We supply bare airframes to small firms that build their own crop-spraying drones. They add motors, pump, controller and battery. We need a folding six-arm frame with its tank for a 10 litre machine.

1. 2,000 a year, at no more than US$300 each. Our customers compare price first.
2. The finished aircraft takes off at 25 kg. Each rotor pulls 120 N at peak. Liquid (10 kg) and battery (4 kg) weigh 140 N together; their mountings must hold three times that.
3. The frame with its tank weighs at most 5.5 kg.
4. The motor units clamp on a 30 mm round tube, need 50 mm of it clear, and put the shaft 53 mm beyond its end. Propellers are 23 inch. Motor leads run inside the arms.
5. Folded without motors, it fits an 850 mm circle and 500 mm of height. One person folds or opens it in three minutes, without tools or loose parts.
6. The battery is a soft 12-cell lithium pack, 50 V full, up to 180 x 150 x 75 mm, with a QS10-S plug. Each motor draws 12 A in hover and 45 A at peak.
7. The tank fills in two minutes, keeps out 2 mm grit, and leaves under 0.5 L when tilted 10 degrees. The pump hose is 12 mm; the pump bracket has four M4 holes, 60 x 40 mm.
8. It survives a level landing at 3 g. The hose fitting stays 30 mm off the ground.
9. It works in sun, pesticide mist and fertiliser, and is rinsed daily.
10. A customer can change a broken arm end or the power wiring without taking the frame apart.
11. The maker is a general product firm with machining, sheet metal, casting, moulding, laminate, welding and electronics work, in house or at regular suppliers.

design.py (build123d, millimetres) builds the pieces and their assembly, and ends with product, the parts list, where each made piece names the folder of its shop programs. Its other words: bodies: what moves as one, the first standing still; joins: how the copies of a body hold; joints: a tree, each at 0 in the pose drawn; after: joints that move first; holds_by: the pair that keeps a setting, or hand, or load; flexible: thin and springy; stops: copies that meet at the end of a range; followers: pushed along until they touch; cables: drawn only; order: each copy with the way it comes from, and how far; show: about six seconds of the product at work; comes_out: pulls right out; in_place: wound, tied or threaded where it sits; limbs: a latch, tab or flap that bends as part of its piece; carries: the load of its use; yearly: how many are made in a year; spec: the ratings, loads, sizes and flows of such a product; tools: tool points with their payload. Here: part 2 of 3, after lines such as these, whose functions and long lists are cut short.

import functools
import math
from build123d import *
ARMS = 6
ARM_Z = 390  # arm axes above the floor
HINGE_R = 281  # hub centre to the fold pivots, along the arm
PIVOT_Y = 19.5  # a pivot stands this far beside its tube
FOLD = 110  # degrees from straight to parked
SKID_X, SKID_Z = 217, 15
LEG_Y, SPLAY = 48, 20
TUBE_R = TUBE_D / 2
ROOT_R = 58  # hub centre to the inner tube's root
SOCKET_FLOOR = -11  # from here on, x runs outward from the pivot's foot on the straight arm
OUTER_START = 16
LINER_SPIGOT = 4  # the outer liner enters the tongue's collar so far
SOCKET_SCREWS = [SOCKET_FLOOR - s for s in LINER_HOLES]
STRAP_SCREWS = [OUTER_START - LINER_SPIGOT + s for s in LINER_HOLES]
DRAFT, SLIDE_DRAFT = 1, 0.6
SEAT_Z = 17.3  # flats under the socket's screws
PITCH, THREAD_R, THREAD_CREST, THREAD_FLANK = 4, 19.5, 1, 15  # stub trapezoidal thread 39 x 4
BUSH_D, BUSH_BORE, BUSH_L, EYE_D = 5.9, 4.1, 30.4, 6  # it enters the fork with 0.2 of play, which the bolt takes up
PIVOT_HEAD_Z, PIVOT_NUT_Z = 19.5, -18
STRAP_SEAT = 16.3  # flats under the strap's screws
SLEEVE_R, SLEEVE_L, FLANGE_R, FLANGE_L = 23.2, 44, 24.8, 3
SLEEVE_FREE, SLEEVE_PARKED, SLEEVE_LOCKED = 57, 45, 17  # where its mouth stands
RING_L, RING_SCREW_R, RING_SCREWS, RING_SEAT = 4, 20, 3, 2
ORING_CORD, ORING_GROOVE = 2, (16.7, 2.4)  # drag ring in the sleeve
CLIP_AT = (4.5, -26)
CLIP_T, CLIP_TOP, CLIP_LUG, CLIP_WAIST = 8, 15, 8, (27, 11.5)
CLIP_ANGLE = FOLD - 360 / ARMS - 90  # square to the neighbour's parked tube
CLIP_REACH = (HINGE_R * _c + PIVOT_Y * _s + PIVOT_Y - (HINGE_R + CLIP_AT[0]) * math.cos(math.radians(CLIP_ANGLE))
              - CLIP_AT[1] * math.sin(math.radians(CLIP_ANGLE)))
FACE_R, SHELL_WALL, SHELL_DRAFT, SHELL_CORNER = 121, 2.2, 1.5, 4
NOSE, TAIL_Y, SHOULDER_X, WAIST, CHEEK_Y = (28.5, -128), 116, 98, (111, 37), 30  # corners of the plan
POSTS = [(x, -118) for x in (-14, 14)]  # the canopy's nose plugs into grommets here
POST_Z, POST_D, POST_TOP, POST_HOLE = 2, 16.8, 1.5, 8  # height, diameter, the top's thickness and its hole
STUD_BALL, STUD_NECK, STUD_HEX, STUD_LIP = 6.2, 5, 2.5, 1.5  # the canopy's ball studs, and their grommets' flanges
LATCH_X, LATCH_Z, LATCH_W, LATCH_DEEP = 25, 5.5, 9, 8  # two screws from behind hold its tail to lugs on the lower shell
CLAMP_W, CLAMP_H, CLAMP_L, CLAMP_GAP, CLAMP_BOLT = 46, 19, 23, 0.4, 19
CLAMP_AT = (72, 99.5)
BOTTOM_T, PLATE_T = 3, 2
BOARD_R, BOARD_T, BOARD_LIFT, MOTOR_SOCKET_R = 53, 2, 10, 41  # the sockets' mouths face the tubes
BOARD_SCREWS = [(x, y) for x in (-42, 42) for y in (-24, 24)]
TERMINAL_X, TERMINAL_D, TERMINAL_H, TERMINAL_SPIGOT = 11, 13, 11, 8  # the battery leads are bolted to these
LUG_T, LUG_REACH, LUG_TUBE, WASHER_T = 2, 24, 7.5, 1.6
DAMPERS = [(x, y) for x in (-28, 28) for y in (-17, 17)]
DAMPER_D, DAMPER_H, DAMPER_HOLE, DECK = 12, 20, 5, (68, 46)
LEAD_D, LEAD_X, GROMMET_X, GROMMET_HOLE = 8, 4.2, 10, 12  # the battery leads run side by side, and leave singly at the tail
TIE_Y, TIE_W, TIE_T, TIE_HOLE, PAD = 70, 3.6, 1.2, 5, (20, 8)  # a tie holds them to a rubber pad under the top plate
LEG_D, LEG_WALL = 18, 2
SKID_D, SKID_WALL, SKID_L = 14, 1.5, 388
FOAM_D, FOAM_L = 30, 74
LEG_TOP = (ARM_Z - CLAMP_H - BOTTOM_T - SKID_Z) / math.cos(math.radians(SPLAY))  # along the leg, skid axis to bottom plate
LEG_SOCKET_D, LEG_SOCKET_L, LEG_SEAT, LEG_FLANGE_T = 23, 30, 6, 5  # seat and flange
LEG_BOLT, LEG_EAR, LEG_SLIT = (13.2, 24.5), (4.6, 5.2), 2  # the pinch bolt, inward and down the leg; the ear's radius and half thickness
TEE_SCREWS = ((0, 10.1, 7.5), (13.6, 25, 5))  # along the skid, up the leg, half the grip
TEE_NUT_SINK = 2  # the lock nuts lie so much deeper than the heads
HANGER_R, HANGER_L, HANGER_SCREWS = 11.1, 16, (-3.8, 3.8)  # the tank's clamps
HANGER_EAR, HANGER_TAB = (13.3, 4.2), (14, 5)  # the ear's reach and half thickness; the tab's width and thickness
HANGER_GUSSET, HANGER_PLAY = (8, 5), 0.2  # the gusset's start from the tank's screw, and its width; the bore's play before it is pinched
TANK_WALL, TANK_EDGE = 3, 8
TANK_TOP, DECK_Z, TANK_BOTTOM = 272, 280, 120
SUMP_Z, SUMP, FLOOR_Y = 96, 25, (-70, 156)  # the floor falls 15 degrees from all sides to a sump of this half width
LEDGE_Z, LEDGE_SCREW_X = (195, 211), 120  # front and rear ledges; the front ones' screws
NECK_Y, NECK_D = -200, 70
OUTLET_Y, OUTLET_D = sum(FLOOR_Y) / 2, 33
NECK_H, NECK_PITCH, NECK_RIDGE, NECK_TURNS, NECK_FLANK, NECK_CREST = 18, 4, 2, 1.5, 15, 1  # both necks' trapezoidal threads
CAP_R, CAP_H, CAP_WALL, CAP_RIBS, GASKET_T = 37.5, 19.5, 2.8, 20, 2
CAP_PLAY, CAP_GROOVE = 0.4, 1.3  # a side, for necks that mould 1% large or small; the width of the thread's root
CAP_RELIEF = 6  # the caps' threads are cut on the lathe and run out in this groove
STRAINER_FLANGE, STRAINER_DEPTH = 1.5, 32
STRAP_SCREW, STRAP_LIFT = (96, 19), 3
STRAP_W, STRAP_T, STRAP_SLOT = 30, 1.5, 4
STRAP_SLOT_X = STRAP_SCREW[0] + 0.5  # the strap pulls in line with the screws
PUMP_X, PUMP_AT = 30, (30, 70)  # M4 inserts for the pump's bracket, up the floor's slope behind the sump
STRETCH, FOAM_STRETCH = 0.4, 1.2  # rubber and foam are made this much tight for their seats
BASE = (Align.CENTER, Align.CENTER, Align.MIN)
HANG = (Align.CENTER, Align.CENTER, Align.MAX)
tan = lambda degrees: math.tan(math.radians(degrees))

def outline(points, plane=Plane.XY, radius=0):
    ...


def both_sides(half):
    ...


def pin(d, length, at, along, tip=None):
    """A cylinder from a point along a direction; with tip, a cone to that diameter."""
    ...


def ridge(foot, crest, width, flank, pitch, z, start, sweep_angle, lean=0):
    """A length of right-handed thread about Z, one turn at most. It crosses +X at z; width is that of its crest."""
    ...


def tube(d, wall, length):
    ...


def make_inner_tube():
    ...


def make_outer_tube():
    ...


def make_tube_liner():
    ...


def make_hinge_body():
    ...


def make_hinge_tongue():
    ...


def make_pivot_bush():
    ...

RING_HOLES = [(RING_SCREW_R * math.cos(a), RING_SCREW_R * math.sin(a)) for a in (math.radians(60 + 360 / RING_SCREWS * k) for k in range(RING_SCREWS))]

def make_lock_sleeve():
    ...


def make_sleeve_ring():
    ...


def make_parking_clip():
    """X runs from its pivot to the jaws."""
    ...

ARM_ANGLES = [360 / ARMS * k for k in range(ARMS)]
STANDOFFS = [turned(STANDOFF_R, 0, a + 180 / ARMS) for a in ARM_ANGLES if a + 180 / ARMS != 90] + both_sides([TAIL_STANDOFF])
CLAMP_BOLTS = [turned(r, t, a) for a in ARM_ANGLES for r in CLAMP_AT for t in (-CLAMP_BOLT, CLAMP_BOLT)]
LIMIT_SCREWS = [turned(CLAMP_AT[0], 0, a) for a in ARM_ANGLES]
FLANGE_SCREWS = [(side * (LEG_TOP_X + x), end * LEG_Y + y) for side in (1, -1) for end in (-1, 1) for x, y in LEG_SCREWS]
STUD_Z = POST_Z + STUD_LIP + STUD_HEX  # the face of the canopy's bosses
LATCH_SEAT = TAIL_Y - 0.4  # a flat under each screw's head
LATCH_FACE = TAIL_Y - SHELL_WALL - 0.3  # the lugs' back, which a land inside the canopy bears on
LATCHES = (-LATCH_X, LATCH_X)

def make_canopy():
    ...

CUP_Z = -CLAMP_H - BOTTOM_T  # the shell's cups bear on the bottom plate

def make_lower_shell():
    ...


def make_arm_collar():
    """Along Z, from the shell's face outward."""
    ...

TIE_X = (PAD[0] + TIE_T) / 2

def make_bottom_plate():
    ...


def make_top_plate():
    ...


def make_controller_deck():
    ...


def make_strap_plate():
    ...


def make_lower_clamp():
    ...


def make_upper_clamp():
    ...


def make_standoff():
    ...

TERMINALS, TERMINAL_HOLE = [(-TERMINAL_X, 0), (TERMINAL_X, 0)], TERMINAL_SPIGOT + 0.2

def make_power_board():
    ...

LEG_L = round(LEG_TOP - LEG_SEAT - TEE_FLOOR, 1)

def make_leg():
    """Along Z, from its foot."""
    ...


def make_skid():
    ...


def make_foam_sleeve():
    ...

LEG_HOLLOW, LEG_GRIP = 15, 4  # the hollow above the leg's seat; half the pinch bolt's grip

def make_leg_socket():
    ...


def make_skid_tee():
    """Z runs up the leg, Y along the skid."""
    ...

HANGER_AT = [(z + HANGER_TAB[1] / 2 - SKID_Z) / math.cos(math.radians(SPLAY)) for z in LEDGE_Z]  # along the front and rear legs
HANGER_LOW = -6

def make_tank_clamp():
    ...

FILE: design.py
# ================================================================ tank
def prism(points, plane, inset):
    """A view of the tank, drawn right through it."""
    with BuildPart() as view:
        with BuildSketch(plane):
            add(outline(points))
            if inset:
                offset(amount=-inset, kind=Kind.INTERSECTION)
        extrude(amount=300, both=True)
    return view.part


def facet(a, b, c, inset, toward):
    """The plane through three corners, facing the point toward and moved toward it by the inset."""
    a, b, c = Vector(a), Vector(b), Vector(c)
    normal = (b - a).cross(c - a).normalized()
    return Plane(a, z_dir=normal * math.copysign(1, normal.dot(Vector(toward) - a))).offset(inset)


def faceted(front, side, facets, middle, inset):
    """A block with rounded edges, from its front and side views and the facets of its right half."""
    with BuildPart() as block:
        add(prism(both_sides(front), Plane.XZ, TANK_EDGE))
        add(prism(side, Plane.YZ, TANK_EDGE), mode=Mode.INTERSECT)
        for corners in facets:
            for hand in (1, -1):
                split(bisect_by=facet(*((hand * x, y, z) for x, y, z in corners), TANK_EDGE, middle))
        offset(amount=TANK_EDGE - inset)
    return block.part


BELT_Z = 174  # the tank is widest here, where its mould parts
TANK_FRONT_VIEW = [(SUMP, SUMP_Z), (106, TANK_BOTTOM), (134, BELT_Z), (132, 222), (119, TANK_TOP)]
TANK_SIDE_VIEW = [(-106, 300), (-133, 236), (-138, 170), (FLOOR_Y[0], TANK_BOTTOM), (OUTLET_Y - SUMP, SUMP_Z), (OUTLET_Y + SUMP, SUMP_Z),
                  (FLOOR_Y[1], TANK_BOTTOM), (174, BELT_Z), (168, 216), (74, 300)]
TANK_FACETS = [[(134, -95, BELT_Z), (111, -138, 170), (110, -133, 240)], [(97, -115, TANK_TOP), (122, 105, TANK_TOP), (131, -92, 204)],
               [(111, -138, 170), (134, -95, BELT_Z), (94, -66, TANK_BOTTOM)], [(134, 100, BELT_Z), (131, 100, 222), (96, 174, BELT_Z)]]
NOSE_FRONT_VIEW = [(100, 150), (96, 215), (64, DECK_Z)]
NOSE_SIDE_VIEW = [(-150, 300), (-244, 300), (-246, 268), (-205, 217), (-130, 175), (-90, 175), (-90, 252)]
NOSE_FACETS = [[(80, -137, 180), (48, -205, 217), (46, -205, DECK_Z)], [(46, -205, DECK_Z), (23, -245, DECK_Z), (48, -205, 217)]]
NOSE_BLEND, NOTCH_RIM = 5, 4  # radii
NOTCH_W, NOTCH_BACK, NOTCH_LEAN = 34, 11, 9  # room for a leg's clamp: width, depth behind its screw, lean
NOTCH_FALL = 30  # the ledge falls away under the clamp's gusset
FLUTE_X, FLUTE_W, FLUTE_Y, FLUTE_SINK = (-42, 0, 42), 24, (-104, 88), 2
NECK_TOP, NECK_MOUTH, OUTLET_MOUTH = DECK_Z + NECK_H, 54, 20
# Side, end, height and distance from the middle of each ledge that a clamp's tab lies on.
LEDGES = [(side, end, z, LEDGE_SCREW_X - (z - LEDGE_Z[0]) * tan(SPLAY)) for side in (1, -1) for end, z in zip((-1, 1), LEDGE_Z)]
STRAP_INSERTS = [(side * STRAP_SCREW[0], end * STRAP_SCREW[1], TANK_TOP) for side in (1, -1) for end in (-1, 1)]
LEDGE_INSERTS = [Pos(side * x, end * LEG_Y, z) for side, end, z, x in LEDGES]
TAIL_FLOOR = Pos(0, OUTLET_Y + SUMP, SUMP_Z) * Rot(math.degrees(math.atan2(TANK_BOTTOM - SUMP_Z, FLOOR_Y[1] - OUTLET_Y - SUMP)), 0, 0)
PUMP_INSERTS = [TAIL_FLOOR * Pos(x, y, 0) * Rot(180, 0, 0) for x in (-PUMP_X, PUMP_X) for y in PUMP_AT]
TANK_INSERTS = [*((at, 5) for at in LEDGE_INSERTS), *((Pos(*at), 3) for at in STRAP_INSERTS)]  # place, thread
ANCHORS = {3: (5.5, 8, 7), 5: (8.5, 12, 10)}  # blind inserts, moulded in: body, length and the flange at the buried end
ANCHOR_FLANGE = 2
PUMP_POCKET = (5, 9)  # diameter and depth, for the pump's lightly loaded heat-set inserts


def leg_notch(inset):
    """About the screw in its ledge; X is outward."""
    brink = HANGER_GUSSET[0] - 1
    with BuildPart() as notch:
        add(prism([(-NOTCH_BACK, 0), (brink, 0), (50, (brink - 50) * tan(NOTCH_FALL)), (50, 110), (-NOTCH_BACK - 110 * tan(NOTCH_LEAN), 110)], Plane.XZ, -inset))
        add(prism(both_sides([(NOTCH_W / 2 - 2.5, -35), (NOTCH_W / 2 + 7, 120)]), Plane.YZ, -inset), mode=Mode.INTERSECT)
        fillet(notch.edges().filter_by(lambda e: e.center().X < 40 and e.center().Z < 100), 4 + inset)
    return notch.part


NECK_THREAD = 4  # where the thread starts, above the neck's foot; the plain end above it pilots the cap


def spout(d, inset):
    """A closed, threaded neck along Z that blends into the wall at z = 0. The thread is broken where the mould's neck ring parts."""
    r, blend = d / 2 - NECK_RIDGE - inset, 2 + inset
    with BuildPart() as neck:
        with BuildSketch(Plane.XZ) as half:
            add(outline([(0, -inset - 1), (r + blend + 0.2, -inset - 1), (r + blend + 0.2, -inset), (r, -inset), (r, NECK_H - inset), (0, NECK_H - inset)]))
            fillet(half.vertices().filter_by(lambda v: abs(v.X - r) + abs(v.Y + inset) < 0.01), blend)
            fillet(half.vertices().group_by(Axis.Y)[-1].sort_by(Axis.X)[-1], 1.2 if inset else 0.5)
        revolve(axis=Axis.Z)
        for k in range(0 if inset else round(2 * NECK_TURNS)):
            add(ridge(r - 0.2, d / 2, NECK_CREST, NECK_FLANK, NECK_PITCH, NECK_THREAD, 180 * k + 6, 168))
    return neck.part


def anchor(thread, wall=0.0):
    """A moulded-in insert's outside under z = 0, or the wall that closes round it."""
    body, length, flange = ANCHORS[thread]
    r, rim, low, step = body / 2 + wall, flange / 2 + wall, -length - wall, ANCHOR_FLANGE - length
    with BuildPart() as solid:
        with BuildSketch(Plane.XZ) as half:
            add(outline([(0, 0), (r, 0), (r, step + wall), (rim, step + wall / 2), (rim, low), (0, low)]))
            if wall:
                fillet(half.vertices().group_by(Axis.Y)[0].sort_by(Axis.X)[-1], 0.7 * wall)
        revolve(axis=Axis.Z)
    return solid.part


def pump_pocket(wall=0.0):
    """A pocket under z = 0, or the wall that closes round it."""
    d, deep = PUMP_POCKET
    with BuildPart() as pocket:
        Cylinder(d / 2 + wall, deep + wall, align=HANG)
        if wall:
            fillet(pocket.edges().sort_by(Axis.Z)[0], wall)
    return pocket.part


@functools.cache
def tank_solid(inset=0.0):
    """The tank's outside, or with an inset the room inside it."""
    with BuildPart() as tank:
        add(faceted(TANK_FRONT_VIEW, TANK_SIDE_VIEW, TANK_FACETS, (0, 0, 200), inset))
        add(faceted(NOSE_FRONT_VIEW, NOSE_SIDE_VIEW, NOSE_FACETS, (0, -170, 240), inset))
        fillet(tank.edges(Select.NEW), NOSE_BLEND + inset)
        thin = 0.9 * inset  # the wall comes out thinner over the mould's projections
        notch = leg_notch(thin)
        add([Pos(side * x, end * LEG_Y, z) * Rot(0, 0, 90 - 90 * side) * notch for side, end, z, x in LEDGES], mode=Mode.SUBTRACT)
        fillet(tank.edges(Select.NEW), NOTCH_RIM - inset)
        grow = inset * tan(15)
        with BuildSketch(Plane.XY.offset(TANK_TOP - FLUTE_SINK - inset)):  # flutes stiffen the top, where the battery lies
            with Locations(*((x, sum(FLUTE_Y) / 2) for x in FLUTE_X)):
                RectangleRounded(FLUTE_W - 7 + 2 * grow, FLUTE_Y[1] - FLUTE_Y[0] - 7 + 2 * grow, 4 + grow)
        extrude(amount=FLUTE_SINK + 0.1, taper=-60, mode=Mode.SUBTRACT)
        add(Pos(0, NECK_Y, DECK_Z) * spout(NECK_D, inset))
        add(Pos(0, OUTLET_Y, SUMP_Z) * Rot(180, 0, 0) * spout(OUTLET_D, inset))
        add([at * anchor(thread, thin) for at, thread in TANK_INSERTS], mode=Mode.SUBTRACT)
        add([at * pump_pocket(thin) for at in PUMP_INSERTS], mode=Mode.SUBTRACT)
        for side, end, z, x in LEDGES if inset else ():  # the wall bridges from each strap insert to the corner of the notch beside it
            corner = (side * (x - NOTCH_BACK - (TANK_TOP - z) * tan(NOTCH_LEAN) + 5), end * (LEG_Y - NOTCH_W / 2))
            with BuildSketch(Plane.XY.offset(TANK_TOP)):
                with BuildLine(mode=Mode.PRIVATE) as bridge:
                    Line((side * STRAP_SCREW[0], end * STRAP_SCREW[1]), corner)
                SlotArc(bridge.edge(), 6.6)
            extrude(amount=-ANCHORS[3][1] - 1, mode=Mode.SUBTRACT)
    return tank.part


def make_tank():
    with BuildPart() as tank:
        add(tank_solid())
        add(tank_solid(TANK_WALL), mode=Mode.SUBTRACT)
        add([pin(NECK_MOUTH, 2 * TANK_WALL, (0, NECK_Y, NECK_TOP), (0, 0, -1)), pin(OUTLET_MOUTH, 2 * TANK_WALL, (0, OUTLET_Y, SUMP_Z - NECK_H), (0, 0, 1))], mode=Mode.SUBTRACT)
    return tank.part


GASKET_SET = 0.85 * GASKET_T  # as a cap squeezes it
CAP_DEPTH, CAP_DISH, CAP_CHAMFER, CAP_STOCK = CAP_H - CAP_WALL, (28, 0.8), 1, 0.2
CAP_THREAD = CAP_DEPTH - GASKET_T - CAP_RELIEF  # the thread's length from the rim
VENT_HOLE, VENT_RING = 3, 4
OUTLET_BOSS, PORT_THREAD, PORT_PITCH = (20, 9), 13.16, 1.337  # G1/4 port


def cap_radii(neck):
    """The minor and major radius of the thread for this neck."""
    return neck / 2 - NECK_RIDGE + CAP_PLAY, neck / 2 + CAP_PLAY


def cap_core(neck):
    bore = 2 * (cap_radii(neck)[0] - CAP_STOCK)
    return pin(bore, CAP_DEPTH, (0, 0, 0), (0, 0, 1), bore - 2 * CAP_DEPTH * tan(DRAFT))


def cap_blank(neck, radius, ribs):
    """A cap as moulded, standing on its rim."""
    with BuildPart() as cap:
        Cone(radius + CAP_H * tan(DRAFT), radius, CAP_H, align=BASE)
        fillet(cap.edges().sort_by(Axis.Z)[-1], 2.5)
        with BuildPart(mode=Mode.PRIVATE) as rib:
            with Locations((radius - 0.9, 0, 0)):
                Cone(2.9, 2.6, CAP_H - 6, align=BASE)
            fillet(rib.edges().sort_by(Axis.Z)[-1], 2.4)
        with PolarLocations(0, ribs):
            add(rib.part)
        add(cap_core(neck), mode=Mode.SUBTRACT)
    return cap.part


def screw_cap(blank, neck):
    """Bored, relieved and threaded. Its thread bears under the neck's; the gasket sits beyond the relief."""
    minor, major = cap_radii(neck)
    lift = (CAP_GROOVE - NECK_CREST) / 2 + CAP_PLAY * tan(NECK_FLANK) - 0.03
    first = CAP_DEPTH - GASKET_SET - NECK_H + NECK_THREAD + lift
    with BuildPart() as cap:
        add(blank)
        revolve(outline([(0, 0), (minor + CAP_CHAMFER, 0), (minor, CAP_CHAMFER), (minor, CAP_DEPTH), (0, CAP_DEPTH)], Plane.XZ), Axis.Z, mode=Mode.SUBTRACT)
        add(pin(2 * major + 0.2, CAP_RELIEF, (0, 0, CAP_THREAD), (0, 0, 1)), mode=Mode.SUBTRACT)
        for k in range(-1, math.ceil(CAP_THREAD / NECK_PITCH)):
            add(ridge(minor - 0.2, major, CAP_GROOVE, NECK_FLANK, NECK_PITCH, first + k * NECK_PITCH, 0, 360), mode=Mode.SUBTRACT)
    return cap.part


def filler_cap_moulding():
    r, sink = CAP_DISH
    with BuildPart() as cap:
        add(cap_blank(NECK_D, CAP_R, CAP_RIBS))
        add(pin(2 * r + 3, sink, (0, 0, CAP_H), (0, 0, -1), 2 * r), mode=Mode.SUBTRACT)
        with Locations((0, 0, CAP_H)):  # a two-way valve lets air in and pressure out here
            Hole(VENT_HOLE / 2, CAP_WALL)
            with PolarLocations(VENT_RING, 4):
                Hole(0.75, CAP_WALL)
    return cap.part


def make_filler_cap():
    return screw_cap(filler_cap_moulding(), NECK_D)


def outlet_cap_moulding(*port):
    """The port is a cored hole between two diameters, or as tapped."""
    with BuildPart() as cap:
        add(cap_blank(OUTLET_D, OUTLET_D / 2 + CAP_WALL, 8))
        add(pin(OUTLET_BOSS[0] + 0.3, OUTLET_BOSS[1], (0, 0, CAP_DEPTH), (0, 0, 1), OUTLET_BOSS[0]))
        add(pin(port[0], OUTLET_BOSS[1], (0, 0, CAP_DEPTH), (0, 0, 1), *port[1:]), mode=Mode.SUBTRACT)
    return cap.part


def make_outlet_cap():
    return screw_cap(outlet_cap_moulding(PORT_THREAD), OUTLET_D)


GASKETS = {"cap": (2 * cap_radii(NECK_D)[0] + STRETCH, NECK_MOUTH + 5), "outlet": (2 * cap_radii(OUTLET_D)[0] + STRETCH, OUTLET_MOUTH + 1)}  # outside, bore


def gasket(outside, bore):
    return tube(outside, (outside - bore) / 2, GASKET_T)


def make_cap_gasket():
    return gasket(*GASKETS["cap"])


def make_outlet_gasket():
    return gasket(*GASKETS["outlet"])


STRAINER_GAP, STRAINER_LUGS, STRAINER_LUG = 1, 6, 8  # the tank's air leaves round the basket, between its lugs
STRAINER_R, STRAINER_WALL, STRAINER_SLOT = NECK_MOUTH / 2 - STRAINER_GAP, 1.4, 1.5


def strainer_slots():
    with BuildPart() as slots:
        with BuildSketch(Plane.XY.offset(-STRAINER_DEPTH)):
            for radius, count in ((7.5, 8), (16.5, 24)):
                with PolarLocations(radius, count):
                    Rectangle(7.5, STRAINER_SLOT)
        extrude(amount=STRAINER_WALL)
    return slots.part


def strainer_core():
    d, deep = 2 * (STRAINER_R - STRAINER_WALL), STRAINER_DEPTH + STRAINER_FLANGE - STRAINER_WALL
    return pin(d, deep, (0, 0, STRAINER_FLANGE), (0, 0, -1), d - 2 * deep * tan(3))


def make_strainer():
    """Hangs by its lugs in the filler neck; a rib under each keeps it central."""
    r, high = STRAINER_R, STRAINER_DEPTH + STRAINER_FLANGE
    with BuildPart() as basket:
        add(pin(2 * r, high, (0, 0, STRAINER_FLANGE), (0, 0, -1), 2 * (r - high * tan(3))))
        with BuildSketch():
            with PolarLocations(r + (STRAINER_GAP - 0.5) / 2, STRAINER_LUGS):
                RectangleRounded(STRAINER_GAP + 4.5, STRAINER_LUG, 2)
        extrude(amount=STRAINER_FLANGE)
        with BuildSketch():
            with PolarLocations(r + STRAINER_GAP / 2 - 0.8, STRAINER_LUGS):
                Rectangle(STRAINER_GAP + 1, STRAINER_WALL)
        extrude(amount=-TANK_WALL - 1, taper=2)
        add([strainer_core(), strainer_slots()], mode=Mode.SUBTRACT)
    return basket.part


# ================================================================ bought parts
def threaded_shank(d, length):
    return [(0, -length), (d / 2 - 0.12 * d, -length), (d / 2, 0.12 * d - length), (d / 2, 0)]


def make_cap_screw(d, length):
    """ISO 4762."""
    head, key = {2.5: (4.5, 2), 3: (5.5, 2.5), 5: (8.5, 4)}[d]
    with BuildPart() as screw:
        revolve(outline([*threaded_shank(d, length), (head / 2, 0), (head / 2, 0.9 * d), (head / 2 - 0.1 * d, d), (0, d)], Plane.XZ), Axis.Z)
        with BuildSketch(Plane.XY.offset(d)):
            RegularPolygon(key / 2, 6, major_radius=False)
        extrude(amount=-0.55 * d, mode=Mode.SUBTRACT)
    return screw.part


def dome_head(shank, head, high, rim, flat):
    with BuildPart() as screw:
        with BuildSketch(Plane.XZ):
            with BuildLine():
                Polyline((flat / 2, high), (0, high), *shank, (head / 2, 0), (head / 2, rim))
                RadiusArc((flat / 2, high), (head / 2, rim), head / 2)
            make_face()
        revolve(axis=Axis.Z)
    return screw.part


def make_button_screw(d, length):
    """ISO 7380."""
    head, high, key = {3: (5.7, 1.65, 2), 4: (7.6, 2.2, 2.5), 6: (10.5, 3.3, 4)}[d]
    with BuildPart() as screw:
        add(dome_head(threaded_shank(d, length), head, high, 0.15 * high, 1.25 * key))
        with BuildSketch(Plane.XY.offset(high)):
            RegularPolygon(key / 2, 6, major_radius=False)
        extrude(amount=-0.6 * high, mode=Mode.SUBTRACT)
    return screw.part


def make_tapping_screw():
    """2.2 x 6.5, pan head."""
    with BuildPart() as screw:
        add(dome_head([(0, -6.5), (0.2, -6.5), (1.1, -4.75), (1.1, 0)], 4.2, 1.8, 1, 2.8))
        with Locations((0, 0, 1.8)):
            Box(2.2, 0.5, 1.6, mode=Mode.SUBTRACT)
            Box(0.5, 2.2, 1.6, mode=Mode.SUBTRACT)
    return screw.part


def make_nut(d):
    """ISO 10511, with its nylon collar."""
    flats, high, whole = {2.5: (5, 2, 2.75), 3: (5.5, 2.4, 4), 4: (7, 3.2, 5)}[d]
    with BuildPart() as nut:
        with BuildSketch():
            RegularPolygon(flats / 2, 6, major_radius=False)
        extrude(amount=high)
        Cylinder(0.47 * flats, whole, align=BASE)
        fillet(nut.edges().sort_by(Axis.Z)[-1], 0.5)
        Cylinder(d / 2, whole, align=BASE, mode=Mode.SUBTRACT)
    return nut.part


def make_insert(d, length):
    with BuildPart() as insert:
        Cylinder(d / 2 + 0.5, length, align=HANG)
        Cylinder(d / 2, length, align=HANG, mode=Mode.SUBTRACT)
    return insert.part


def make_tank_insert(thread):
    """Its body is knurled"""
    with BuildPart() as insert:
        add(anchor(thread))
        Cylinder(thread / 2, 2 * thread, align=HANG, mode=Mode.SUBTRACT)
    return insert.part


def make_ball_stud():
    """Its thread points up from z = 0."""
    neck = STUD_HEX + POST_TOP + 2 * STUD_LIP
    with BuildPart() as stud:
        with BuildSketch():
            RegularPolygon(3.5, 6, major_radius=False)
        extrude(amount=-STUD_HEX)
        Cylinder(1.5, 5, align=BASE)
        Cylinder(STUD_NECK / 2, neck + 1, align=HANG)
        with Locations((0, 0, -neck - math.sqrt(STUD_BALL ** 2 - STUD_NECK ** 2) / 2)):
            Sphere(STUD_BALL / 2)
    return stud.part


def make_terminal():
    """It stands on the board at z = 0, with its spigot soldered through."""
    with BuildPart() as terminal:
        Cylinder(TERMINAL_D / 2, TERMINAL_H, align=BASE)
        Cylinder(TERMINAL_SPIGOT / 2, BOARD_T + 0.8, align=HANG)
        rims = terminal.edges().filter_by(GeomType.CIRCLE).sort_by(Axis.Z)
        chamfer([rims[0], rims[-1]], 0.3)
        Cylinder(3, 3 * TERMINAL_H, mode=Mode.SUBTRACT)
    return terminal.part


def make_lug():
    """A tube lug for 16 mm2 and M6; its palm lies on z = 0 and its barrel along X."""
    palm, barrel = 12, 11
    with BuildPart() as lug:
        with BuildSketch():
            Circle(palm / 2)
            Rectangle(palm / 2 + 0.1, palm, align=(Align.MIN, Align.CENTER))
            Circle(3.2, mode=Mode.SUBTRACT)
        extrude(amount=LUG_T)
        for x, width, high, radius in ((palm / 2, palm, LUG_T, 0.4), (LUG_REACH - barrel, LUG_TUBE, LUG_TUBE, LUG_TUBE / 2 - 0.02)):
            with BuildSketch(Plane.YZ.offset(x)):
                RectangleRounded(width, high, radius, align=(Align.CENTER, Align.MIN))
        loft()
        add(pin(LUG_TUBE, barrel, (LUG_REACH, 0, LUG_TUBE / 2), (-1, 0, 0)))
        add(pin(LUG_TUBE - 2, barrel, (LUG_REACH, 0, LUG_TUBE / 2), (-1, 0, 0)), mode=Mode.SUBTRACT)
    return lug.part


def make_spring_washer():
    """DIN 7980 M6, pressed flat."""
    with BuildPart() as washer:
        add(tube(9.9, WASHER_T, WASHER_T))
        with Locations(Location((5, 0, WASHER_T / 2), (30, 0, 0))):
            Box(5, 0.3, 4 * WASHER_T, mode=Mode.SUBTRACT)
    return washer.part


def make_lead_pad():
    """It hangs under z = 0."""
    d, high = PAD
    with BuildPart() as pad:
        Cone(0.41 * d, d / 2, high, align=HANG)
        fillet(pad.edges().sort_by(Axis.Z)[0], 0.3 * high)
    return pad.part


def make_spacer(length):
    return tube(6, 1.4, length)


def make_board_post():
    with BuildPart() as post:
        with BuildSketch():
            RegularPolygon(5.5 / 2, 6, major_radius=False, rotation=30)
            Circle(1.5, mode=Mode.SUBTRACT)
        extrude(amount=BOARD_LIFT)
    return post.part


def make_lead_tie():
    """Round both leads and their pad and through the top plate, whose upper face is z = 0."""
    def loop(grow):
        x, low = TIE_X - TIE_T / 2 + grow, -PLATE_T - PAD[1] - LEAD_D - 0.1 - grow
        with BuildSketch(Plane.XZ) as side:
            add(outline(both_sides([(LEAD_X + LEAD_D / 2 + grow, low), (x, -PLATE_T - 1), (x, grow)])))
            fillet(side.vertices().group_by(Axis.Y)[0], LEAD_D / 2 + grow)
        return side.sketch
    with BuildPart() as tie:
        extrude(loop(TIE_T), amount=TIE_W / 2, both=True)
        extrude(loop(0), amount=TIE_W, both=True, mode=Mode.SUBTRACT)
        with Locations((TIE_X, 0, 0)):
            Box(6.4, 6.2, 4.6, align=BASE)
    return tie.part


def make_o_ring():
    with BuildPart() as ring:
        Torus(TUBE_R + ORING_CORD / 2, ORING_CORD / 2)
    return ring.part


def make_grommet(hole, bore, lip, panel):
    """The panel lies below z = 0, between two flanges that are as thick and as wide as the lip."""
    with BuildPart() as grommet:
        with Locations((0, 0, lip / 2), (0, 0, -panel - lip / 2)):
            Cylinder(hole / 2 + lip, lip)
        fillet(grommet.edges(), 0.4 * lip)
        Cylinder(hole / 2, panel, align=HANG)
        Cylinder(bore / 2, 20, mode=Mode.SUBTRACT)
        fillet(grommet.edges().filter_by(GeomType.CIRCLE).filter_by(lambda e: e.radius < bore / 2 + 0.1), 0.2 * lip)
    return grommet.part


def make_damper():
    """A hollow silicone ball with a neck and a lip at each end; it stands on z = 0."""
    neck = DAMPER_HOLE / 2
    with BuildPart() as damper:
        with BuildSketch(Plane.XZ):
            with BuildLine():
                Polyline((3.8, DAMPER_H), (neck, DAMPER_H), (neck, DAMPER_H + PLATE_T), (3.6, DAMPER_H + PLATE_T), (3, DAMPER_H + PLATE_T + 1.2), (1.2, DAMPER_H + PLATE_T + 1.2),
                         (1.2, -BOARD_T - 1.2), (3, -BOARD_T - 1.2), (3.6, -BOARD_T), (neck, -BOARD_T), (neck, 0), (3.8, 0))
                ThreePointArc((3.8, 0), (DAMPER_D / 2, DAMPER_H / 2), (3.8, DAMPER_H))
            make_face()
        revolve(axis=Axis.Z)
    return damper.part


PLUG_L, PLUG_W, PLUG_POLES, PLUG_H = 42, 36, 2 * GROMMET_X, 16


def make_battery_plug():
    """QS10-S. It lies on z = 0; the leads enter at x = 0."""
    with BuildPart() as plug:
        with BuildSketch(Plane.YZ) as face:
            Rectangle(PLUG_W, PLUG_H, align=(Align.CENTER, Align.MIN))
            chamfer(face.vertices().group_by(Axis.X)[-1], 3)
        extrude(amount=-PLUG_L)
        with BuildSketch(Plane.YZ.offset(-PLUG_L)):
            with Locations((-PLUG_POLES / 2, PLUG_H / 2), (PLUG_POLES / 2, PLUG_H / 2)):
                Circle(5)
        extrude(amount=16, mode=Mode.SUBTRACT)
    return plug.part


def make_vent_valve():
    """Under the cap's top, which lies on z = 0: an umbrella that lets air in, and in its hollow stem a duckbill that lets pressure out."""
    stem, top = VENT_HOLE / 2, CAP_WALL - CAP_DISH[1]
    with BuildPart() as valve:
        revolve(outline([(0.8, -1.2), (2.5, -1.1), (6, -0.4), (6, 0), (stem, 0), (stem, top), (stem + 0.6, top), (0.6, top + 2), (0, top + 2), (0, top + 1.6), (0.8, top)], Plane.XZ), Axis.Z)
    return valve.part


def make_battery_strap():
    """A slack loop through both strap plates; it lies on z = 0."""
    def loop(grow):
        x, low, high = STRAP_SLOT_X - 1 + grow, STRAP_T - grow, STRAP_LIFT + PLATE_T + 1 + grow
        with BuildSketch(Plane.XZ) as side:
            with BuildLine():
                Polyline((x, high), (x, low), (-x, low), (-x, high))
                ThreePointArc((-x, high), (0, high + 9), (x, high))
            make_face()
            fillet(side.vertices(), 0.8 + grow)
        return side.sketch
    with BuildPart() as strap:
        extrude(loop(STRAP_T), amount=STRAP_W / 2, both=True)
        extrude(loop(0), amount=STRAP_W, both=True, mode=Mode.SUBTRACT)
    return strap.part


def make_backup_strap():
    """A slack loop round the outside of the four legs; it stands on z = 0, the tank's top."""
    x = SKID_X - (TANK_TOP - SKID_Z) * tan(SPLAY) + LEG_D / 2 / math.cos(math.radians(SPLAY)) + 0.2
    y = LEG_Y + LEG_D / 2 + 0.2
    with BuildPart() as strap:
        with BuildSketch():
            RectangleRounded(2 * (x + STRAP_T), 2 * (y + STRAP_T), LEG_D / 2 + STRAP_T)
            RectangleRounded(2 * x, 2 * y, LEG_D / 2, mode=Mode.SUBTRACT)
        extrude(amount=STRAP_W)
    return strap.part


ELBOW_HEX, ELBOW_AXIS, ELBOW_BODY, ELBOW_REACH, ELBOW_BORE, HOSE_D = 5.5, 17.5, 21, 27, 8.4, 12


def make_elbow_stud():
    with BuildPart() as stud:
        with BuildSketch():
            RegularPolygon(8, 6, major_radius=False)
        extrude(amount=ELBOW_HEX)
        Cylinder(PORT_THREAD / 2, 7, align=HANG)
        chamfer(stud.faces().sort_by(Axis.Z)[0].edges(), 0.8)
        Cylinder(ELBOW_BORE / 2 + 1, ELBOW_HEX + 4, align=BASE)
        Cylinder(ELBOW_BORE / 2, 80, mode=Mode.SUBTRACT)
    return stud.part


def make_elbow_body():
    out = lambda d, start, length: pin(d, length, (start, 0, ELBOW_AXIS), (1, 0, 0))
    with BuildPart() as body:
        add([pin(ELBOW_BODY, ELBOW_AXIS - ELBOW_HEX - 0.1, (0, 0, ELBOW_HEX + 0.1), (0, 0, 1))])
        with Locations(Location((0, 0, ELBOW_AXIS), (0, 90, 0))):
            Cylinder(ELBOW_BODY / 2, ELBOW_REACH, align=BASE)
            Sphere(ELBOW_BODY / 2)
        add([pin(ELBOW_BORE + 2.1, 4.1, (0, 0, ELBOW_HEX), (0, 0, 1)), pin(ELBOW_BORE, ELBOW_AXIS, (0, 0, 0), (0, 0, 1))], mode=Mode.SUBTRACT)
        for d, start in ((ELBOW_BORE, 0), (HOSE_D + 0.2, 7), (HOSE_D + 2, ELBOW_REACH - 6)):
            add(out(d, start, ELBOW_REACH), mode=Mode.SUBTRACT)
    return body.part


def make_elbow_collar():
    out = lambda d, start, length: pin(d, length, (start, 0, ELBOW_AXIS), (1, 0, 0))
    with BuildPart() as collar:
        add([out(HOSE_D + 1.9, ELBOW_REACH - 4.5, 7.5), out(HOSE_D + 4, ELBOW_REACH + 1.1, 1.9)])
        add(out(HOSE_D + 0.2, 0, 40), mode=Mode.SUBTRACT)
    return collar.part


# ================================================================ where things stand
HUB = Pos(0, 0, ARM_Z)
DOWN = Rot(180, 0, 0)
ALONG = Plane.YZ.location  # a piece's Z along the arm, its X toward the fold side
BACK = Plane((0, 0, 0), x_dir=(0, 1, 0), z_dir=(-1, 0, 0)).location
facing = lambda at, way: Plane(at, x_dir=(0, 0, 1) if way[1] else (0, 1, 0), z_dir=way).location
RAYS = [HUB * Rot(0, 0, a) for a in ARM_ANGLES]
INNER = [ray * Pos(HINGE_R, 0, 0) for ray in RAYS]
OUTER = [at * Pos(0, PIVOT_Y, 0) * Rot(0, 0, FOLD) * Pos(0, -PIVOT_Y, 0) for at in INNER]
RINGS = [at * Pos(SLEEVE_PARKED + SLEEVE_L, 0, 0) * ALONG for at in OUTER]
CLIPS = [at * Pos(*CLIP_AT, 0) * Rot(0, 0, CLIP_ANGLE) for at in INNER]
CLAMPS = [ray * Pos(r, 0, 0) * ALONG for ray in RAYS for r in CLAMP_AT]
LEGS = [Pos(side * SKID_X, end * LEG_Y, SKID_Z) * Rot(0, 0, 90 - 90 * side) * Rot(0, -SPLAY, 0) for side, end, z, x in LEDGES]
LEG_SOCKETS = [leg * Pos(0, 0, LEG_TOP) * Rot(0, 180, 0) for leg in LEGS]
LEG_OUT = [side * end for side, end, z, x in LEDGES]  # the way in a socket's y that faces away from the other leg
HANGERS = [leg * Pos(0, 0, HANGER_AT[end > 0]) for leg, (side, end, z, x) in zip(LEGS, LEDGES)]
HANGER_SPOTS = [(HANGER_EAR[0], HANGER_LOW + HANGER_L / 2 + z) for z in HANGER_SCREWS]
SKIDS = [Pos(x, 0, SKID_Z) * Rot(-90, 0, 0) for x in (SKID_X, -SKID_X)]
BOARD_Z = ARM_Z - CLAMP_H + BOARD_LIFT
LUGS = [Pos(x, y, BOARD_Z + BOARD_T + TERMINAL_H) * Rot(0, 0, 90) for x, y in TERMINALS]
BEHIND = [0, 1, 0]
CAP = Pos(0, NECK_Y, NECK_TOP + GASKET_SET - CAP_DEPTH)
OUTLET = Pos(0, OUTLET_Y, SUMP_Z - NECK_H - GASKET_SET + CAP_DEPTH) * DOWN
ELBOW = OUTLET * Pos(0, 0, CAP_DEPTH + OUTLET_BOSS[1]) * Rot(0, 0, -90)
PLUG = Pos(0, 102, TANK_TOP) * Rot(0, 0, 90)  # with no battery on, the plug lies on the tank's tail

if __name__ == "__main__":
    m3x8, m3x10, m3_nut, m25_nut = make_cap_screw(3, 8), make_cap_screw(3, 10), make_nut(3), make_nut(2.5)
    copies = lambda piece, places: [place * piece for place in places]
    over = lambda spots, z: [HUB * Pos(x, y, z) for x, y in spots]
    under = lambda spots, z: [place * DOWN for place in over(spots, z)]
    assembly = Compound(children=[
        HUB * Pos(0, 0, CUP_Z) * make_bottom_plate(),  # Bottom plate-1
        HUB * Pos(0, 0, CLAMP_H) * make_top_plate(),  # Top plate-1
        HUB * make_canopy(),  # Canopy-1
        HUB * make_lower_shell(),  # Lower shell-1
        *copies(make_lower_clamp(), CLAMPS),  # Lower root clamp
        *copies(make_upper_clamp(), [at * Rot(0, 0, 180) for at in CLAMPS]),  # Upper root clamp
        *copies(m3x10, under(CLAMP_BOLTS, CUP_Z)),  # Clamp foot screw
        *copies(m3x8, over(LIMIT_SCREWS, CLAMP_H + PLATE_T)),  # Arm limit screw
        *copies(make_cap_screw(3, 30), over(CLAMP_BOLTS, CLAMP_H + PLATE_T)),  # Root clamp screw
        *copies(make_standoff(), over(STANDOFFS, -CLAMP_H)),  # Standoff
        *copies(m3x8, over(STANDOFFS, CLAMP_H + PLATE_T)),  # Standoff screw
        *copies(make_cap_screw(3, 12), under(STANDOFFS, CUP_Z - SHELL_WALL)),  # Shell screw
        *copies(make_insert(3, 6), under(POSTS, STUD_Z)),  # Canopy insert
        *copies(make_ball_stud(), over(POSTS, STUD_Z)),  # Canopy stud
        *copies(make_grommet(POST_HOLE, STUD_NECK, STUD_LIP, POST_TOP), over(POSTS, POST_Z)),  # Stud grommet
        *copies(make_insert(3, 6), [HUB * facing((x, LATCH_FACE, LATCH_Z), BEHIND) for x in LATCHES]),  # Shell insert
        *copies(m3x8, [HUB * facing((x, LATCH_SEAT, LATCH_Z), BEHIND) for x in LATCHES]),  # Canopy screw
        Pos(0, 0, BOARD_Z) * make_power_board(),  # Power board-1
        *copies(make_board_post(), over(BOARD_SCREWS, -CLAMP_H)),  # Board post
        *copies(make_cap_screw(3, 6), over(BOARD_SCREWS, BOARD_LIFT + BOARD_T - CLAMP_H)),  # Board screw
        *copies(m3x8, under(BOARD_SCREWS, CUP_Z)),  # Board post screw
        *copies(make_terminal(), over(TERMINALS, BOARD_LIFT + BOARD_T - CLAMP_H)),  # Battery terminal
        *copies(make_lug(), LUGS),  # Battery lug
        *copies(make_spring_washer(), [at * Pos(0, 0, LUG_T) for at in LUGS]),  # Terminal washer
        *copies(make_button_screw(6, 12), [at * Pos(0, 0, LUG_T + WASHER_T) for at in LUGS]),  # Terminal screw

        *copies(make_damper(), over(DAMPERS, BOARD_LIFT + BOARD_T - CLAMP_H)),  # Damper
        Pos(0, 0, BOARD_Z + BOARD_T + DAMPER_H) * make_controller_deck(),  # Controller deck-1
        *copies(make_grommet(GROMMET_HOLE, LEAD_D, 2, 2), [HUB * facing((x, TAIL_Y - 0.2, 0), BEHIND) for x in (-GROMMET_X, GROMMET_X)]),  # Shell grommet
        HUB * Pos(0, TIE_Y, CLAMP_H) * make_lead_pad(),  # Lead pad-1
        HUB * Pos(0, TIE_Y, CLAMP_H + PLATE_T) * make_lead_tie(),  # Lead tie-1
        PLUG * make_battery_plug(),  # Battery plug-1
        *copies(make_arm_collar(), [ray * Pos(FACE_R, 0, 0) * ALONG for ray in RAYS]),  # Arm collar
        *copies(make_inner_tube(), [ray * Pos(ROOT_R, 0, 0) * ALONG for ray in RAYS]),  # Inner tube
        *copies(make_tube_liner(), [*(at * Pos(SOCKET_FLOOR, 0, 0) * BACK for at in INNER), *(at * Pos(OUTER_START - LINER_SPIGOT, 0, 0) * ALONG for at in OUTER)]),  # Tube liner
        *copies(make_hinge_body(), INNER),  # Hinge body
        *copies(make_button_screw(4, 8), [at * facing((x, 0, s * SEAT_Z), (0, 0, s)) for at in INNER for s in (1, -1) for x in SOCKET_SCREWS]),  # Hinge screw
        *copies(make_pivot_bush(), [at * Pos(0, PIVOT_Y, -BUSH_L / 2) for at in INNER]),  # Pivot bush
        *copies(make_button_screw(4, 45), [at * Pos(0, PIVOT_Y, PIVOT_HEAD_Z) for at in INNER]),  # Pivot bolt
        *copies(make_nut(4), [at * facing((0, PIVOT_Y, PIVOT_NUT_Z), (0, 0, -1)) for at in INNER]),  # Pivot nut
        *copies(make_parking_clip(), CLIPS),  # Parking clip
        *copies(make_button_screw(3, 35), [at * Pos(0, 0, CLIP_TOP) for at in CLIPS]),  # Clip screw
        *copies(m3_nut, [at * Pos(0, 0, -CLIP_TOP) * DOWN for at in CLIPS]),  # Clip nut
        *copies(make_hinge_tongue(), OUTER),  # Hinge tongue
        *copies(make_outer_tube(), [at * Pos(OUTER_START, 0, 0) * ALONG for at in OUTER]),  # Outer tube
        *copies(make_button_screw(3, 6), [at * facing((x, STRAP_SEAT, 0), (0, 1, 0)) for at in OUTER for x in STRAP_SCREWS]),  # Tongue screw
        *copies(make_lock_sleeve(), [at * Pos(SLEEVE_PARKED, 0, 0) for at in OUTER]),  # Lock sleeve
        *copies(make_sleeve_ring(), RINGS),  # Sleeve ring
        *copies(make_o_ring(), [at * Pos(0, 0, ORING_GROOVE[1] / 2) for at in RINGS]),  # Drag ring
        *copies(make_tapping_screw(), [at * Pos(x, y, RING_SEAT) for at in RINGS for x, y in RING_HOLES]),  # Ring screw
        *copies(make_leg_socket(), LEG_SOCKETS),  # Leg socket
        *copies(make_button_screw(4, 16), under(FLANGE_SCREWS, CUP_Z - LEG_FLANGE_T)),  # Leg socket screw
        *copies(make_nut(4), over(FLANGE_SCREWS, -CLAMP_H)),  # Leg socket nut
        *copies(make_leg(), [leg * Pos(0, 0, LEG_TOP - LEG_SEAT - LEG_L) for leg in LEGS]),  # Leg
        *copies(make_cap_screw(3, 14), [at * facing((LEG_BOLT[0], s * LEG_GRIP, LEG_BOLT[1]), (0, s, 0)) for at, s in zip(LEG_SOCKETS, LEG_OUT)]),  # Leg bolt
        *copies(m3_nut, [at * facing((LEG_BOLT[0], -s * LEG_GRIP, LEG_BOLT[1]), (0, -s, 0)) for at, s in zip(LEG_SOCKETS, LEG_OUT)]),  # Leg nut
        *copies(make_skid_tee(), LEGS),  # Skid tee
        *copies(make_cap_screw(2.5, 16), [leg * facing((x, y, z), (1, 0, 0)) for leg in LEGS for y, z, x in TEE_SCREWS[:1]]),  # Tee skid screw
        *copies(make_cap_screw(2.5, 12), [leg * facing((x, y, z), (1, 0, 0)) for leg in LEGS for y, z, x in TEE_SCREWS[1:]]),  # Tee leg screw
        *copies(m25_nut, [leg * facing((TEE_NUT_SINK - x, y, z), (-1, 0, 0)) for leg in LEGS for y, z, x in TEE_SCREWS]),  # Tee nut
        *copies(make_skid(), [at * Pos(0, 0, -SKID_L / 2) for at in SKIDS]),  # Skid
        *copies(make_foam_sleeve(), [at * Pos(0, 0, z) for at in SKIDS for z in (-SKID_L / 2, -FOAM_L / 2, SKID_L / 2 - FOAM_L)]),  # Foam sleeve
        *copies(make_tank_clamp(), HANGERS),  # Tank clamp
        *copies(make_cap_screw(2.5, 10), [at * facing((x, -HANGER_EAR[1], z), (0, -1, 0)) for at in HANGERS for x, z in HANGER_SPOTS]),  # Tank clamp screw
        *copies(m25_nut, [at * facing((x, HANGER_EAR[1] - 1.5, z), (0, 1, 0)) for at in HANGERS for x, z in HANGER_SPOTS]),  # Tank clamp nut
        Pos(0, 0, 0) * make_tank(),  # Tank-1
        *copies(make_tank_insert(5), LEDGE_INSERTS),  # Ledge insert
        *copies(make_insert(4, 8), PUMP_INSERTS),  # Pump insert
        *copies(make_cap_screw(5, 14), [at * Pos(0, 0, HANGER_TAB[1]) for at in LEDGE_INSERTS]),  # Tank screw
        *copies(make_tank_insert(3), [Pos(*at) for at in STRAP_INSERTS]),  # Strap insert
        *copies(make_spacer(STRAP_LIFT), [Pos(*at) for at in STRAP_INSERTS]),  # Strap spacer
        *copies(make_strap_plate(), [Rot(0, 0, a) * Pos(0, 0, TANK_TOP + STRAP_LIFT) for a in (0, 180)]),  # Strap plate
        *copies(m3x10, [Pos(x, y, z + STRAP_LIFT + PLATE_T) for x, y, z in STRAP_INSERTS]),  # Strap plate screw
        Pos(0, 0, TANK_TOP) * make_battery_strap(),  # Battery strap-1
        Pos(0, 0, TANK_TOP) * make_backup_strap(),  # Backup strap-1
        Pos(0, NECK_Y, NECK_TOP) * make_strainer(),  # Strainer-1
        CAP * make_filler_cap(),  # Filler cap-1
        CAP * Pos(0, 0, CAP_DEPTH - GASKET_T) * make_cap_gasket(),  # Cap gasket-1
        CAP * Pos(0, 0, CAP_DEPTH) * make_vent_valve(),  # Vent valve-1
        OUTLET * make_outlet_cap(),  # Outlet cap-1
        OUTLET * Pos(0, 0, CAP_DEPTH - GASKET_T) * make_outlet_gasket(),  # Outlet gasket-1
        ELBOW * make_elbow_stud(),  # Elbow stud-1
        ELBOW * make_elbow_body(),  # Elbow body-1
        ELBOW * make_elbow_collar(),  # Elbow collar-1
    ])


# ================================================================ product
def point(place, x=0, y=0, z=0):
    return [round(v, 3) for v in (place * Pos(x, y, z)).position]


def way(place, x=0, y=0, z=0):
    return [round(v, 5) for v in (place * Pos(x, y, z)).position - place.position]


def some(name, count, group=1):
    """The copies of a piece that belong to the given arm or leg, counted from 1."""
    return [f"{name}-{(group - 1) * count + k + 1}" for k in range(count)]


def put(copies, toward, travel):
    return {"put": [copies] if isinstance(copies, str) else copies, "from": toward, "travel": travel}


def screw_on(group, place, lead, travel):
    return {**put(group, way(place, z=1), travel), "lead": lead, "at": point(place)}


def made(folder, material, finish, **more):
    return {"folder": folder, "material": material, "finish": finish, **more}


def thread(male, d, pitch, start, end):
    return {"male": male, "d": d, "pitch": pitch, "from": list(start), "to": list(end)}


UP, BELOW = [0, 0, 1], [0, 0, -1]
EACH_ARM, EACH_LEG = range(1, ARMS + 1), range(1, 5)
before = lambda k: (k - 2) % ARMS + 1  # the arm that parks in arm k's clip
after = lambda k: k % ARMS + 1
CARBON, PHENOLIC = "carbon fibre epoxy", "phenolic laminate"
NYLON, ALLOY, SKID_ALLOY = "PA6-GF30", "aluminium 6061-T6", "aluminium 7075-T6"
ELBOW_NAME = "push-in elbow G1/4, 12 mm tube, swivelling, 10 bar"
UNCLIPPED = -30  # an arm is swung out so far before its neighbour goes straight
CLIP_RANGE = [-145.5, 44]  # from the socket to the cradle
LOCKED, UNLOCKED = (360 * (x - SLEEVE_PARKED) / PITCH for x in (SLEEVE_LOCKED, SLEEVE_FREE))
CAP_TURNS = 360 * 4
PAYLOAD, PEAK_THRUST, ROTOR_AT = 140, 120, 350  # newtons on the tank and at a rotor; from a pivot to its rotor
TANK_MIDDLE = [0, 0, (TANK_TOP + TANK_BOTTOM) / 2]
MOULDED_IN = some("Ledge insert", 4) + some("Strap insert", 4)
JAWS = (("upper jaw", 1), ("lower jaw", -1))
JAW_ROOT = (round(CLIP_REACH - 8, 1), 14.5)  # a jaw bends from here on


def arm_steps(k):
    inner, outer, ring, clip = INNER[k - 1], OUTER[k - 1], RINGS[k - 1], CLIPS[k - 1]
    screws = some("Hinge screw", 4, k)
    return [
        {"group": f"inner arm {k}", "steps": [
            {"put": [f"Inner tube-{k}"]}, put(f"Arm collar-{k}", way(inner, x=-1), 80), put(f"Tube liner-{k}", way(inner, x=1), 45),
            put(f"Hinge body-{k}", way(inner, x=1), 45), put(screws[:2], UP, 12), put(screws[2:], BELOW, 12),
            put(f"Parking clip-{k}", way(clip, x=1), 20), put(f"Clip screw-{k}", UP, 40), put(f"Clip nut-{k}", BELOW, 10)]},
        {"group": f"sleeve {k}", "steps": [
            {"put": [f"Lock sleeve-{k}"]}, put(f"Drag ring-{k}", way(ring, z=1), 10), put(f"Sleeve ring-{k}", way(ring, z=1), 10), put(some("Ring screw", 3, k), way(ring, z=1), 10)]},
        {"group": f"outer arm {k}", "steps": [
            {"put": [f"Outer tube-{k}"]}, put(f"Tube liner-{k + ARMS}", way(outer, x=-1), 45), put(f"Hinge tongue-{k}", way(outer, x=-1), 45),
            put(some("Tongue screw", 2, k), way(outer, y=1), 10), put(f"Pivot bush-{k}", UP, 35),
            {"put": [f"@sleeve {k}"], "path": [way(outer, x=SLEEVE_FREE - SLEEVE_PARKED), way(outer, x=250)], "lead": PITCH, "at": point(outer)}]}]


def fold_steps(k):
    """One straight move takes the knuckle into its fork and the tube into the neighbour's clip."""
    return [put(f"@outer arm {k}", way(OUTER[k - 1], y=-1), 90), put(f"Pivot bolt-{k}", UP, 50), put(f"Pivot nut-{k}", BELOW, 10)]


def hanger_steps(k):
    at = HANGERS[k - 1]
    return [put(some("Tank clamp nut", 2, k), way(at, y=1), 8), put(some("Tank clamp screw", 2, k), way(at, y=-1), 14)]


def leg_steps(k, travel):
    at, out = LEG_SOCKETS[k - 1], LEG_OUT[k - 1]
    return [put(f"Leg-{k}", way(at, z=1), travel), put(f"Leg nut-{k}", way(at, y=-out), 10), put(f"Leg bolt-{k}", way(at, y=out), 20)]


def tee_steps(k):
    leg = LEGS[k - 1]
    return [put(some("Tee nut", 2, k), way(leg, x=-1), 10), put([f"Tee skid screw-{k}", f"Tee leg screw-{k}"], way(leg, x=1), 22)]


def skid_steps(k):
    front, middle, rear = some("Foam sleeve", 3, k)
    ahead, behind = [0, -1, 0], [0, 1, 0]
    return [{"group": f"skid {k}", "steps": [
        {"put": [f"Skid-{k}"]}, put(middle, ahead, 240), put(f"Skid tee-{2 * k - 1}", ahead, 170), put(f"Skid tee-{2 * k}", behind, 170), put(front, ahead, 80), put(rear, behind, 80)]},
        put(f"@skid {k}", way(LEGS[2 * k - 1], z=-1), 30), *tee_steps(2 * k - 1), *tee_steps(2 * k)]


def battery_lead(pole, finish):
    """From its lug in between the rear clamps to the tie, out through its grommet and down to the plug."""
    x, spread = pole * LEAD_X, pole * GROMMET_X
    high, bend, out = ARM_Z + CLAMP_H - PAD[1] - LEAD_D / 2, 4 * LEAD_D, TAIL_Y + 2
    lug, plug = point(LUGS[pole > 0], x=LUG_REACH, z=LUG_TUBE / 2), point(PLUG, y=-spread, z=PLUG_H / 2)
    return {"d": LEAD_D, "finish": finish, "through": [["frame", at, along] for at, along in (
        (lug, BEHIND), ([x, TIE_Y - 8, high], BEHIND), ([x, TIE_Y + 2, high], BEHIND),
        ([spread, TAIL_Y - 4, ARM_Z], BEHIND), ([spread, out, ARM_Z], BEHIND), ([spread, out + bend, ARM_Z - bend], BELOW),
        ([spread, out + bend, plug[2] + bend], BELOW), ([spread, out, plug[2]], [0, -1, 0]), (plug, [0, -1, 0]))]}


all_arms = lambda name, value: {f"{name} {k}": value for k in EACH_ARM}

product = {
    "name": "Folding six-arm frame for a 10 L spraying drone",
    "yearly": 2000,
    "pieces": {
        "Canopy": made("canopy", "ASA", "#b5122a plastic"),
        "Lower shell": made("lower_shell", "ASA", "#b5122a plastic"),
        "Arm collar": made("arm_collar", "rubber EPDM", "black rubber"),
        "Bottom plate": made("bottom_plate", PHENOLIC, "#202124 plastic"),
        "Top plate": made("top_plate", CARBON, "#202124 plastic"),
        "Controller deck": made("controller_deck", "phenolic laminate", "#202124 plastic"),  # an insulator, since it hangs over the terminals
        "Strap plate": made("strap_plate", PHENOLIC, "#202124 plastic"),
        "Lower root clamp": made("lower_clamp", ALLOY, "black anodised"),
        "Upper root clamp": made("upper_clamp", ALLOY, "black anodised"),
        "Standoff": made("standoff", ALLOY, "red anodised"),
        "Power board": made("power_board", "FR4", "black"),
        "Inner tube": made("inner_tube", CARBON, "#26272a plastic"),
        "Outer tube": made("outer_tube", CARBON, "#26272a plastic"),
        "Tube liner": made("tube_liner", ALLOY, "black anodised"),
        "Hinge body": made("hinge_body", NYLON, "black plastic"),
        "Hinge tongue": made("hinge_tongue", NYLON, "black plastic"),
        "Pivot bush": made("pivot_bush", "brass C360", "brass"),
        "Lock sleeve": made("lock_sleeve", NYLON, "black plastic"),
        "Sleeve ring": made("sleeve_ring", NYLON, "black plastic"),
        "Parking clip": made("parking_clip", NYLON, "black plastic"),
        "Leg socket": made("leg_socket", NYLON, "black plastic"),
        "Leg": made("leg", PHENOLIC, "#26272a plastic"),
        "Skid": made("skid", SKID_ALLOY, "black anodised"),
        "Skid tee": made("skid_tee", NYLON, "black plastic"),
        "Foam sleeve": made("foam_sleeve", "foam", "black rubber"),
        "Tank clamp": made("tank_clamp", NYLON, "black plastic"),
        "Tank": made("tank", "HDPE", "#e9e7ea plastic"),
        "Filler cap": made("filler_cap", "PP", "#2f7fe0 plastic"),
        "Outlet cap": made("outlet_cap", "PP", "black plastic", threads=[thread(False, PORT_THREAD, PORT_PITCH, (0, 0, CAP_DEPTH), (0, 0, CAP_DEPTH + OUTLET_BOSS[1]))]),
        "Strainer": made("strainer", "PP", "white plastic"),
        "Cap gasket": made("cap_gasket", "rubber FKM", "black rubber"),
        "Outlet gasket": made("outlet_gasket", "rubber FKM", "black rubber"),
        **{name: {"bought": size, "finish": "stainless steel"} for size, names in {
            "ISO4762 M2.5x10": ["Tank clamp screw"], "ISO4762 M2.5x12": ["Tee leg screw"], "ISO4762 M2.5x16": ["Tee skid screw"],
            "ISO4762 M3x8": ["Standoff screw", "Canopy screw", "Arm limit screw", "Board post screw"], "ISO4762 M3x10": ["Clamp foot screw", "Strap plate screw"],
            "ISO4762 M3x12": ["Shell screw"], "ISO4762 M3x6": ["Board screw"], "ISO4762 M3x14": ["Leg bolt"], "ISO4762 M3x30": ["Root clamp screw"], "ISO4762 M5x14": ["Tank screw"],
            "ISO7380 M3x6": ["Tongue screw"], "ISO7380 M3x35": ["Clip screw"], "ISO7380 M4x8": ["Hinge screw"], "ISO7380 M4x16": ["Leg socket screw"], "ISO7380 M4x45": ["Pivot bolt"], "ISO7380 M6x12": ["Terminal screw"],
            "TAPPING 2.2x6.5": ["Ring screw"], "ISO10511 M2.5": ["Tee nut", "Tank clamp nut"], "ISO10511 M3": ["Clip nut", "Leg nut"], "ISO10511 M4": ["Pivot nut", "Leg socket nut"]}.items() for name in names},
        "Canopy insert": {"bought": "INSERT M3x6"}, "Shell insert": {"bought": "INSERT M3x6"}, "Pump insert": {"bought": "INSERT M4x8"},
        **{name: {"bought": f"blind flanged insert for rotational moulding M{d} x {ANCHORS[d][1]}, knurled brass", "material": "brass", "finish": "brass", "grams": grams,
                  "threads": [thread(False, d, pitch, (0, 0, 0), (0, 0, -2 * d))]}
           for name, d, pitch, grams in (("Strap insert", 3, 0.5, 1.5), ("Ledge insert", 5, 0.8, 4.5))},
        "Canopy stud": {"bought": "ball stud M3 x 5, ball 6.2, 7 across flats, stainless", "material": "stainless steel", "finish": "stainless steel", "grams": 2.8,
                        "threads": [thread(True, 3, 0.5, (0, 0, 0), (0, 0, 5))]},
        "Stud grommet": {"bought": "rubber grommet for an 8 mm hole, 8 x 5, 1.5 mm panel", "material": "rubber", "finish": "black rubber", "grams": 0.5, "flexible": True},
        "Battery terminal": {"bought": "solder-in power terminal M6, 13 x 11, tinned brass, 300 A", "material": "brass", "finish": "tin", "grams": 10.2,
                             "threads": [thread(False, 6, 1, (0, 0, TERMINAL_H), (0, 0, -BOARD_T))]},
        "Battery lug": {"bought": "bare ring terminal 16 mm2, M6", "material": "copper, tinned", "finish": "tin", "grams": 4.9},  # its barrel is covered with heat-shrink tube
        "Terminal washer": {"bought": "spring lock washer M6, DIN 7980, square section, 6.1 x 9.9 x 1.6", "material": "stainless steel", "finish": "stainless steel", "grams": 0.5},
        "Lead pad": {"bought": "FOOT 20x8"},
        "Drag ring": {"bought": "ORING 30x2"},
        "Board post": {"bought": "hexagon standoff M3 x 10, female-female, 5.5 across flats, brass", "material": "brass", "finish": "brass", "grams": 1.76,
                       "threads": [thread(False, 3, 0.5, (0, 0, z), (0, 0, BOARD_LIFT / 2)) for z in (0, BOARD_LIFT)]},
        "Lead tie": {"bought": "cable tie 3.6 x 140, nylon, 180 N", "material": "pa66", "finish": "black plastic", "grams": 0.71, "flexible": True},
        "Strap spacer": {"bought": "aluminium round spacer M3 x 3, plain, outside 6", "material": "aluminium", "finish": "black anodised", "grams": 0.16},
        "Shell grommet": {"bought": "rubber grommet for a 12 mm hole, 12 x 8, 2 mm panel", "material": "rubber", "finish": "black rubber", "grams": 0.95, "flexible": True},
        "Damper": {"bought": "silicone damper ball 12 x 20, for 5 mm holes in 2 mm plates", "material": "silicone", "finish": "blue rubber", "grams": 2},
        "Battery plug": {"bought": "QS10-S anti-spark battery plug, 500 V, 180 A continuous, 400 A peak", "material": "PA6", "finish": "black plastic", "grams": 42},
        "Vent valve": {"bought": "silicone duckbill-umbrella two-way vent valve 12 mm, opens at 20 mbar", "material": "silicone", "finish": "black rubber", "grams": 0.2},
        "Battery strap": {"bought": "non-slip hook-and-loop battery strap 30 x 700, silicone-faced", "material": "fabric", "finish": "black fabric", "grams": 18},
        "Backup strap": {"bought": "non-slip hook-and-loop battery strap 30 x 900, silicone-faced", "material": "fabric", "finish": "black fabric", "grams": 23},
        "Elbow stud": {"bought": ELBOW_NAME, "material": "brass", "finish": "nickel", "grams": 12.6, "threads": [thread(True, PORT_THREAD, PORT_PITCH, (0, 0, 0), (0, 0, -7))]},
        "Elbow body": {"bought": ELBOW_NAME, "material": "pbt", "finish": "black plastic", "grams": 13.2},
        "Elbow collar": {"bought": ELBOW_NAME, "material": "pom", "finish": "blue plastic", "grams": 0.82},
    },
    "bodies": {
        "frame": ["Bottom plate-1"],
        **{f"outer arm {k}": [f"Outer tube-{k}", f"Hinge tongue-{k}", f"Tube liner-{k + ARMS}", *some("Tongue screw", 2, k)] for k in EACH_ARM},
        **{f"lock sleeve {k}": [f"Lock sleeve-{k}", f"Sleeve ring-{k}", f"Drag ring-{k}", *some("Ring screw", 3, k)] for k in EACH_ARM},
        **{f"parking clip {k}": [f"Parking clip-{k}"] for k in EACH_ARM},
        "filler cap": ["Filler cap-1", "Cap gasket-1", "Vent valve-1"],
        "outlet cap": ["Outlet cap-1", "Outlet gasket-1", "Elbow stud-1"],
        "outlet elbow": ["Elbow body-1"],
        "release collar": ["Elbow collar-1"],
    },
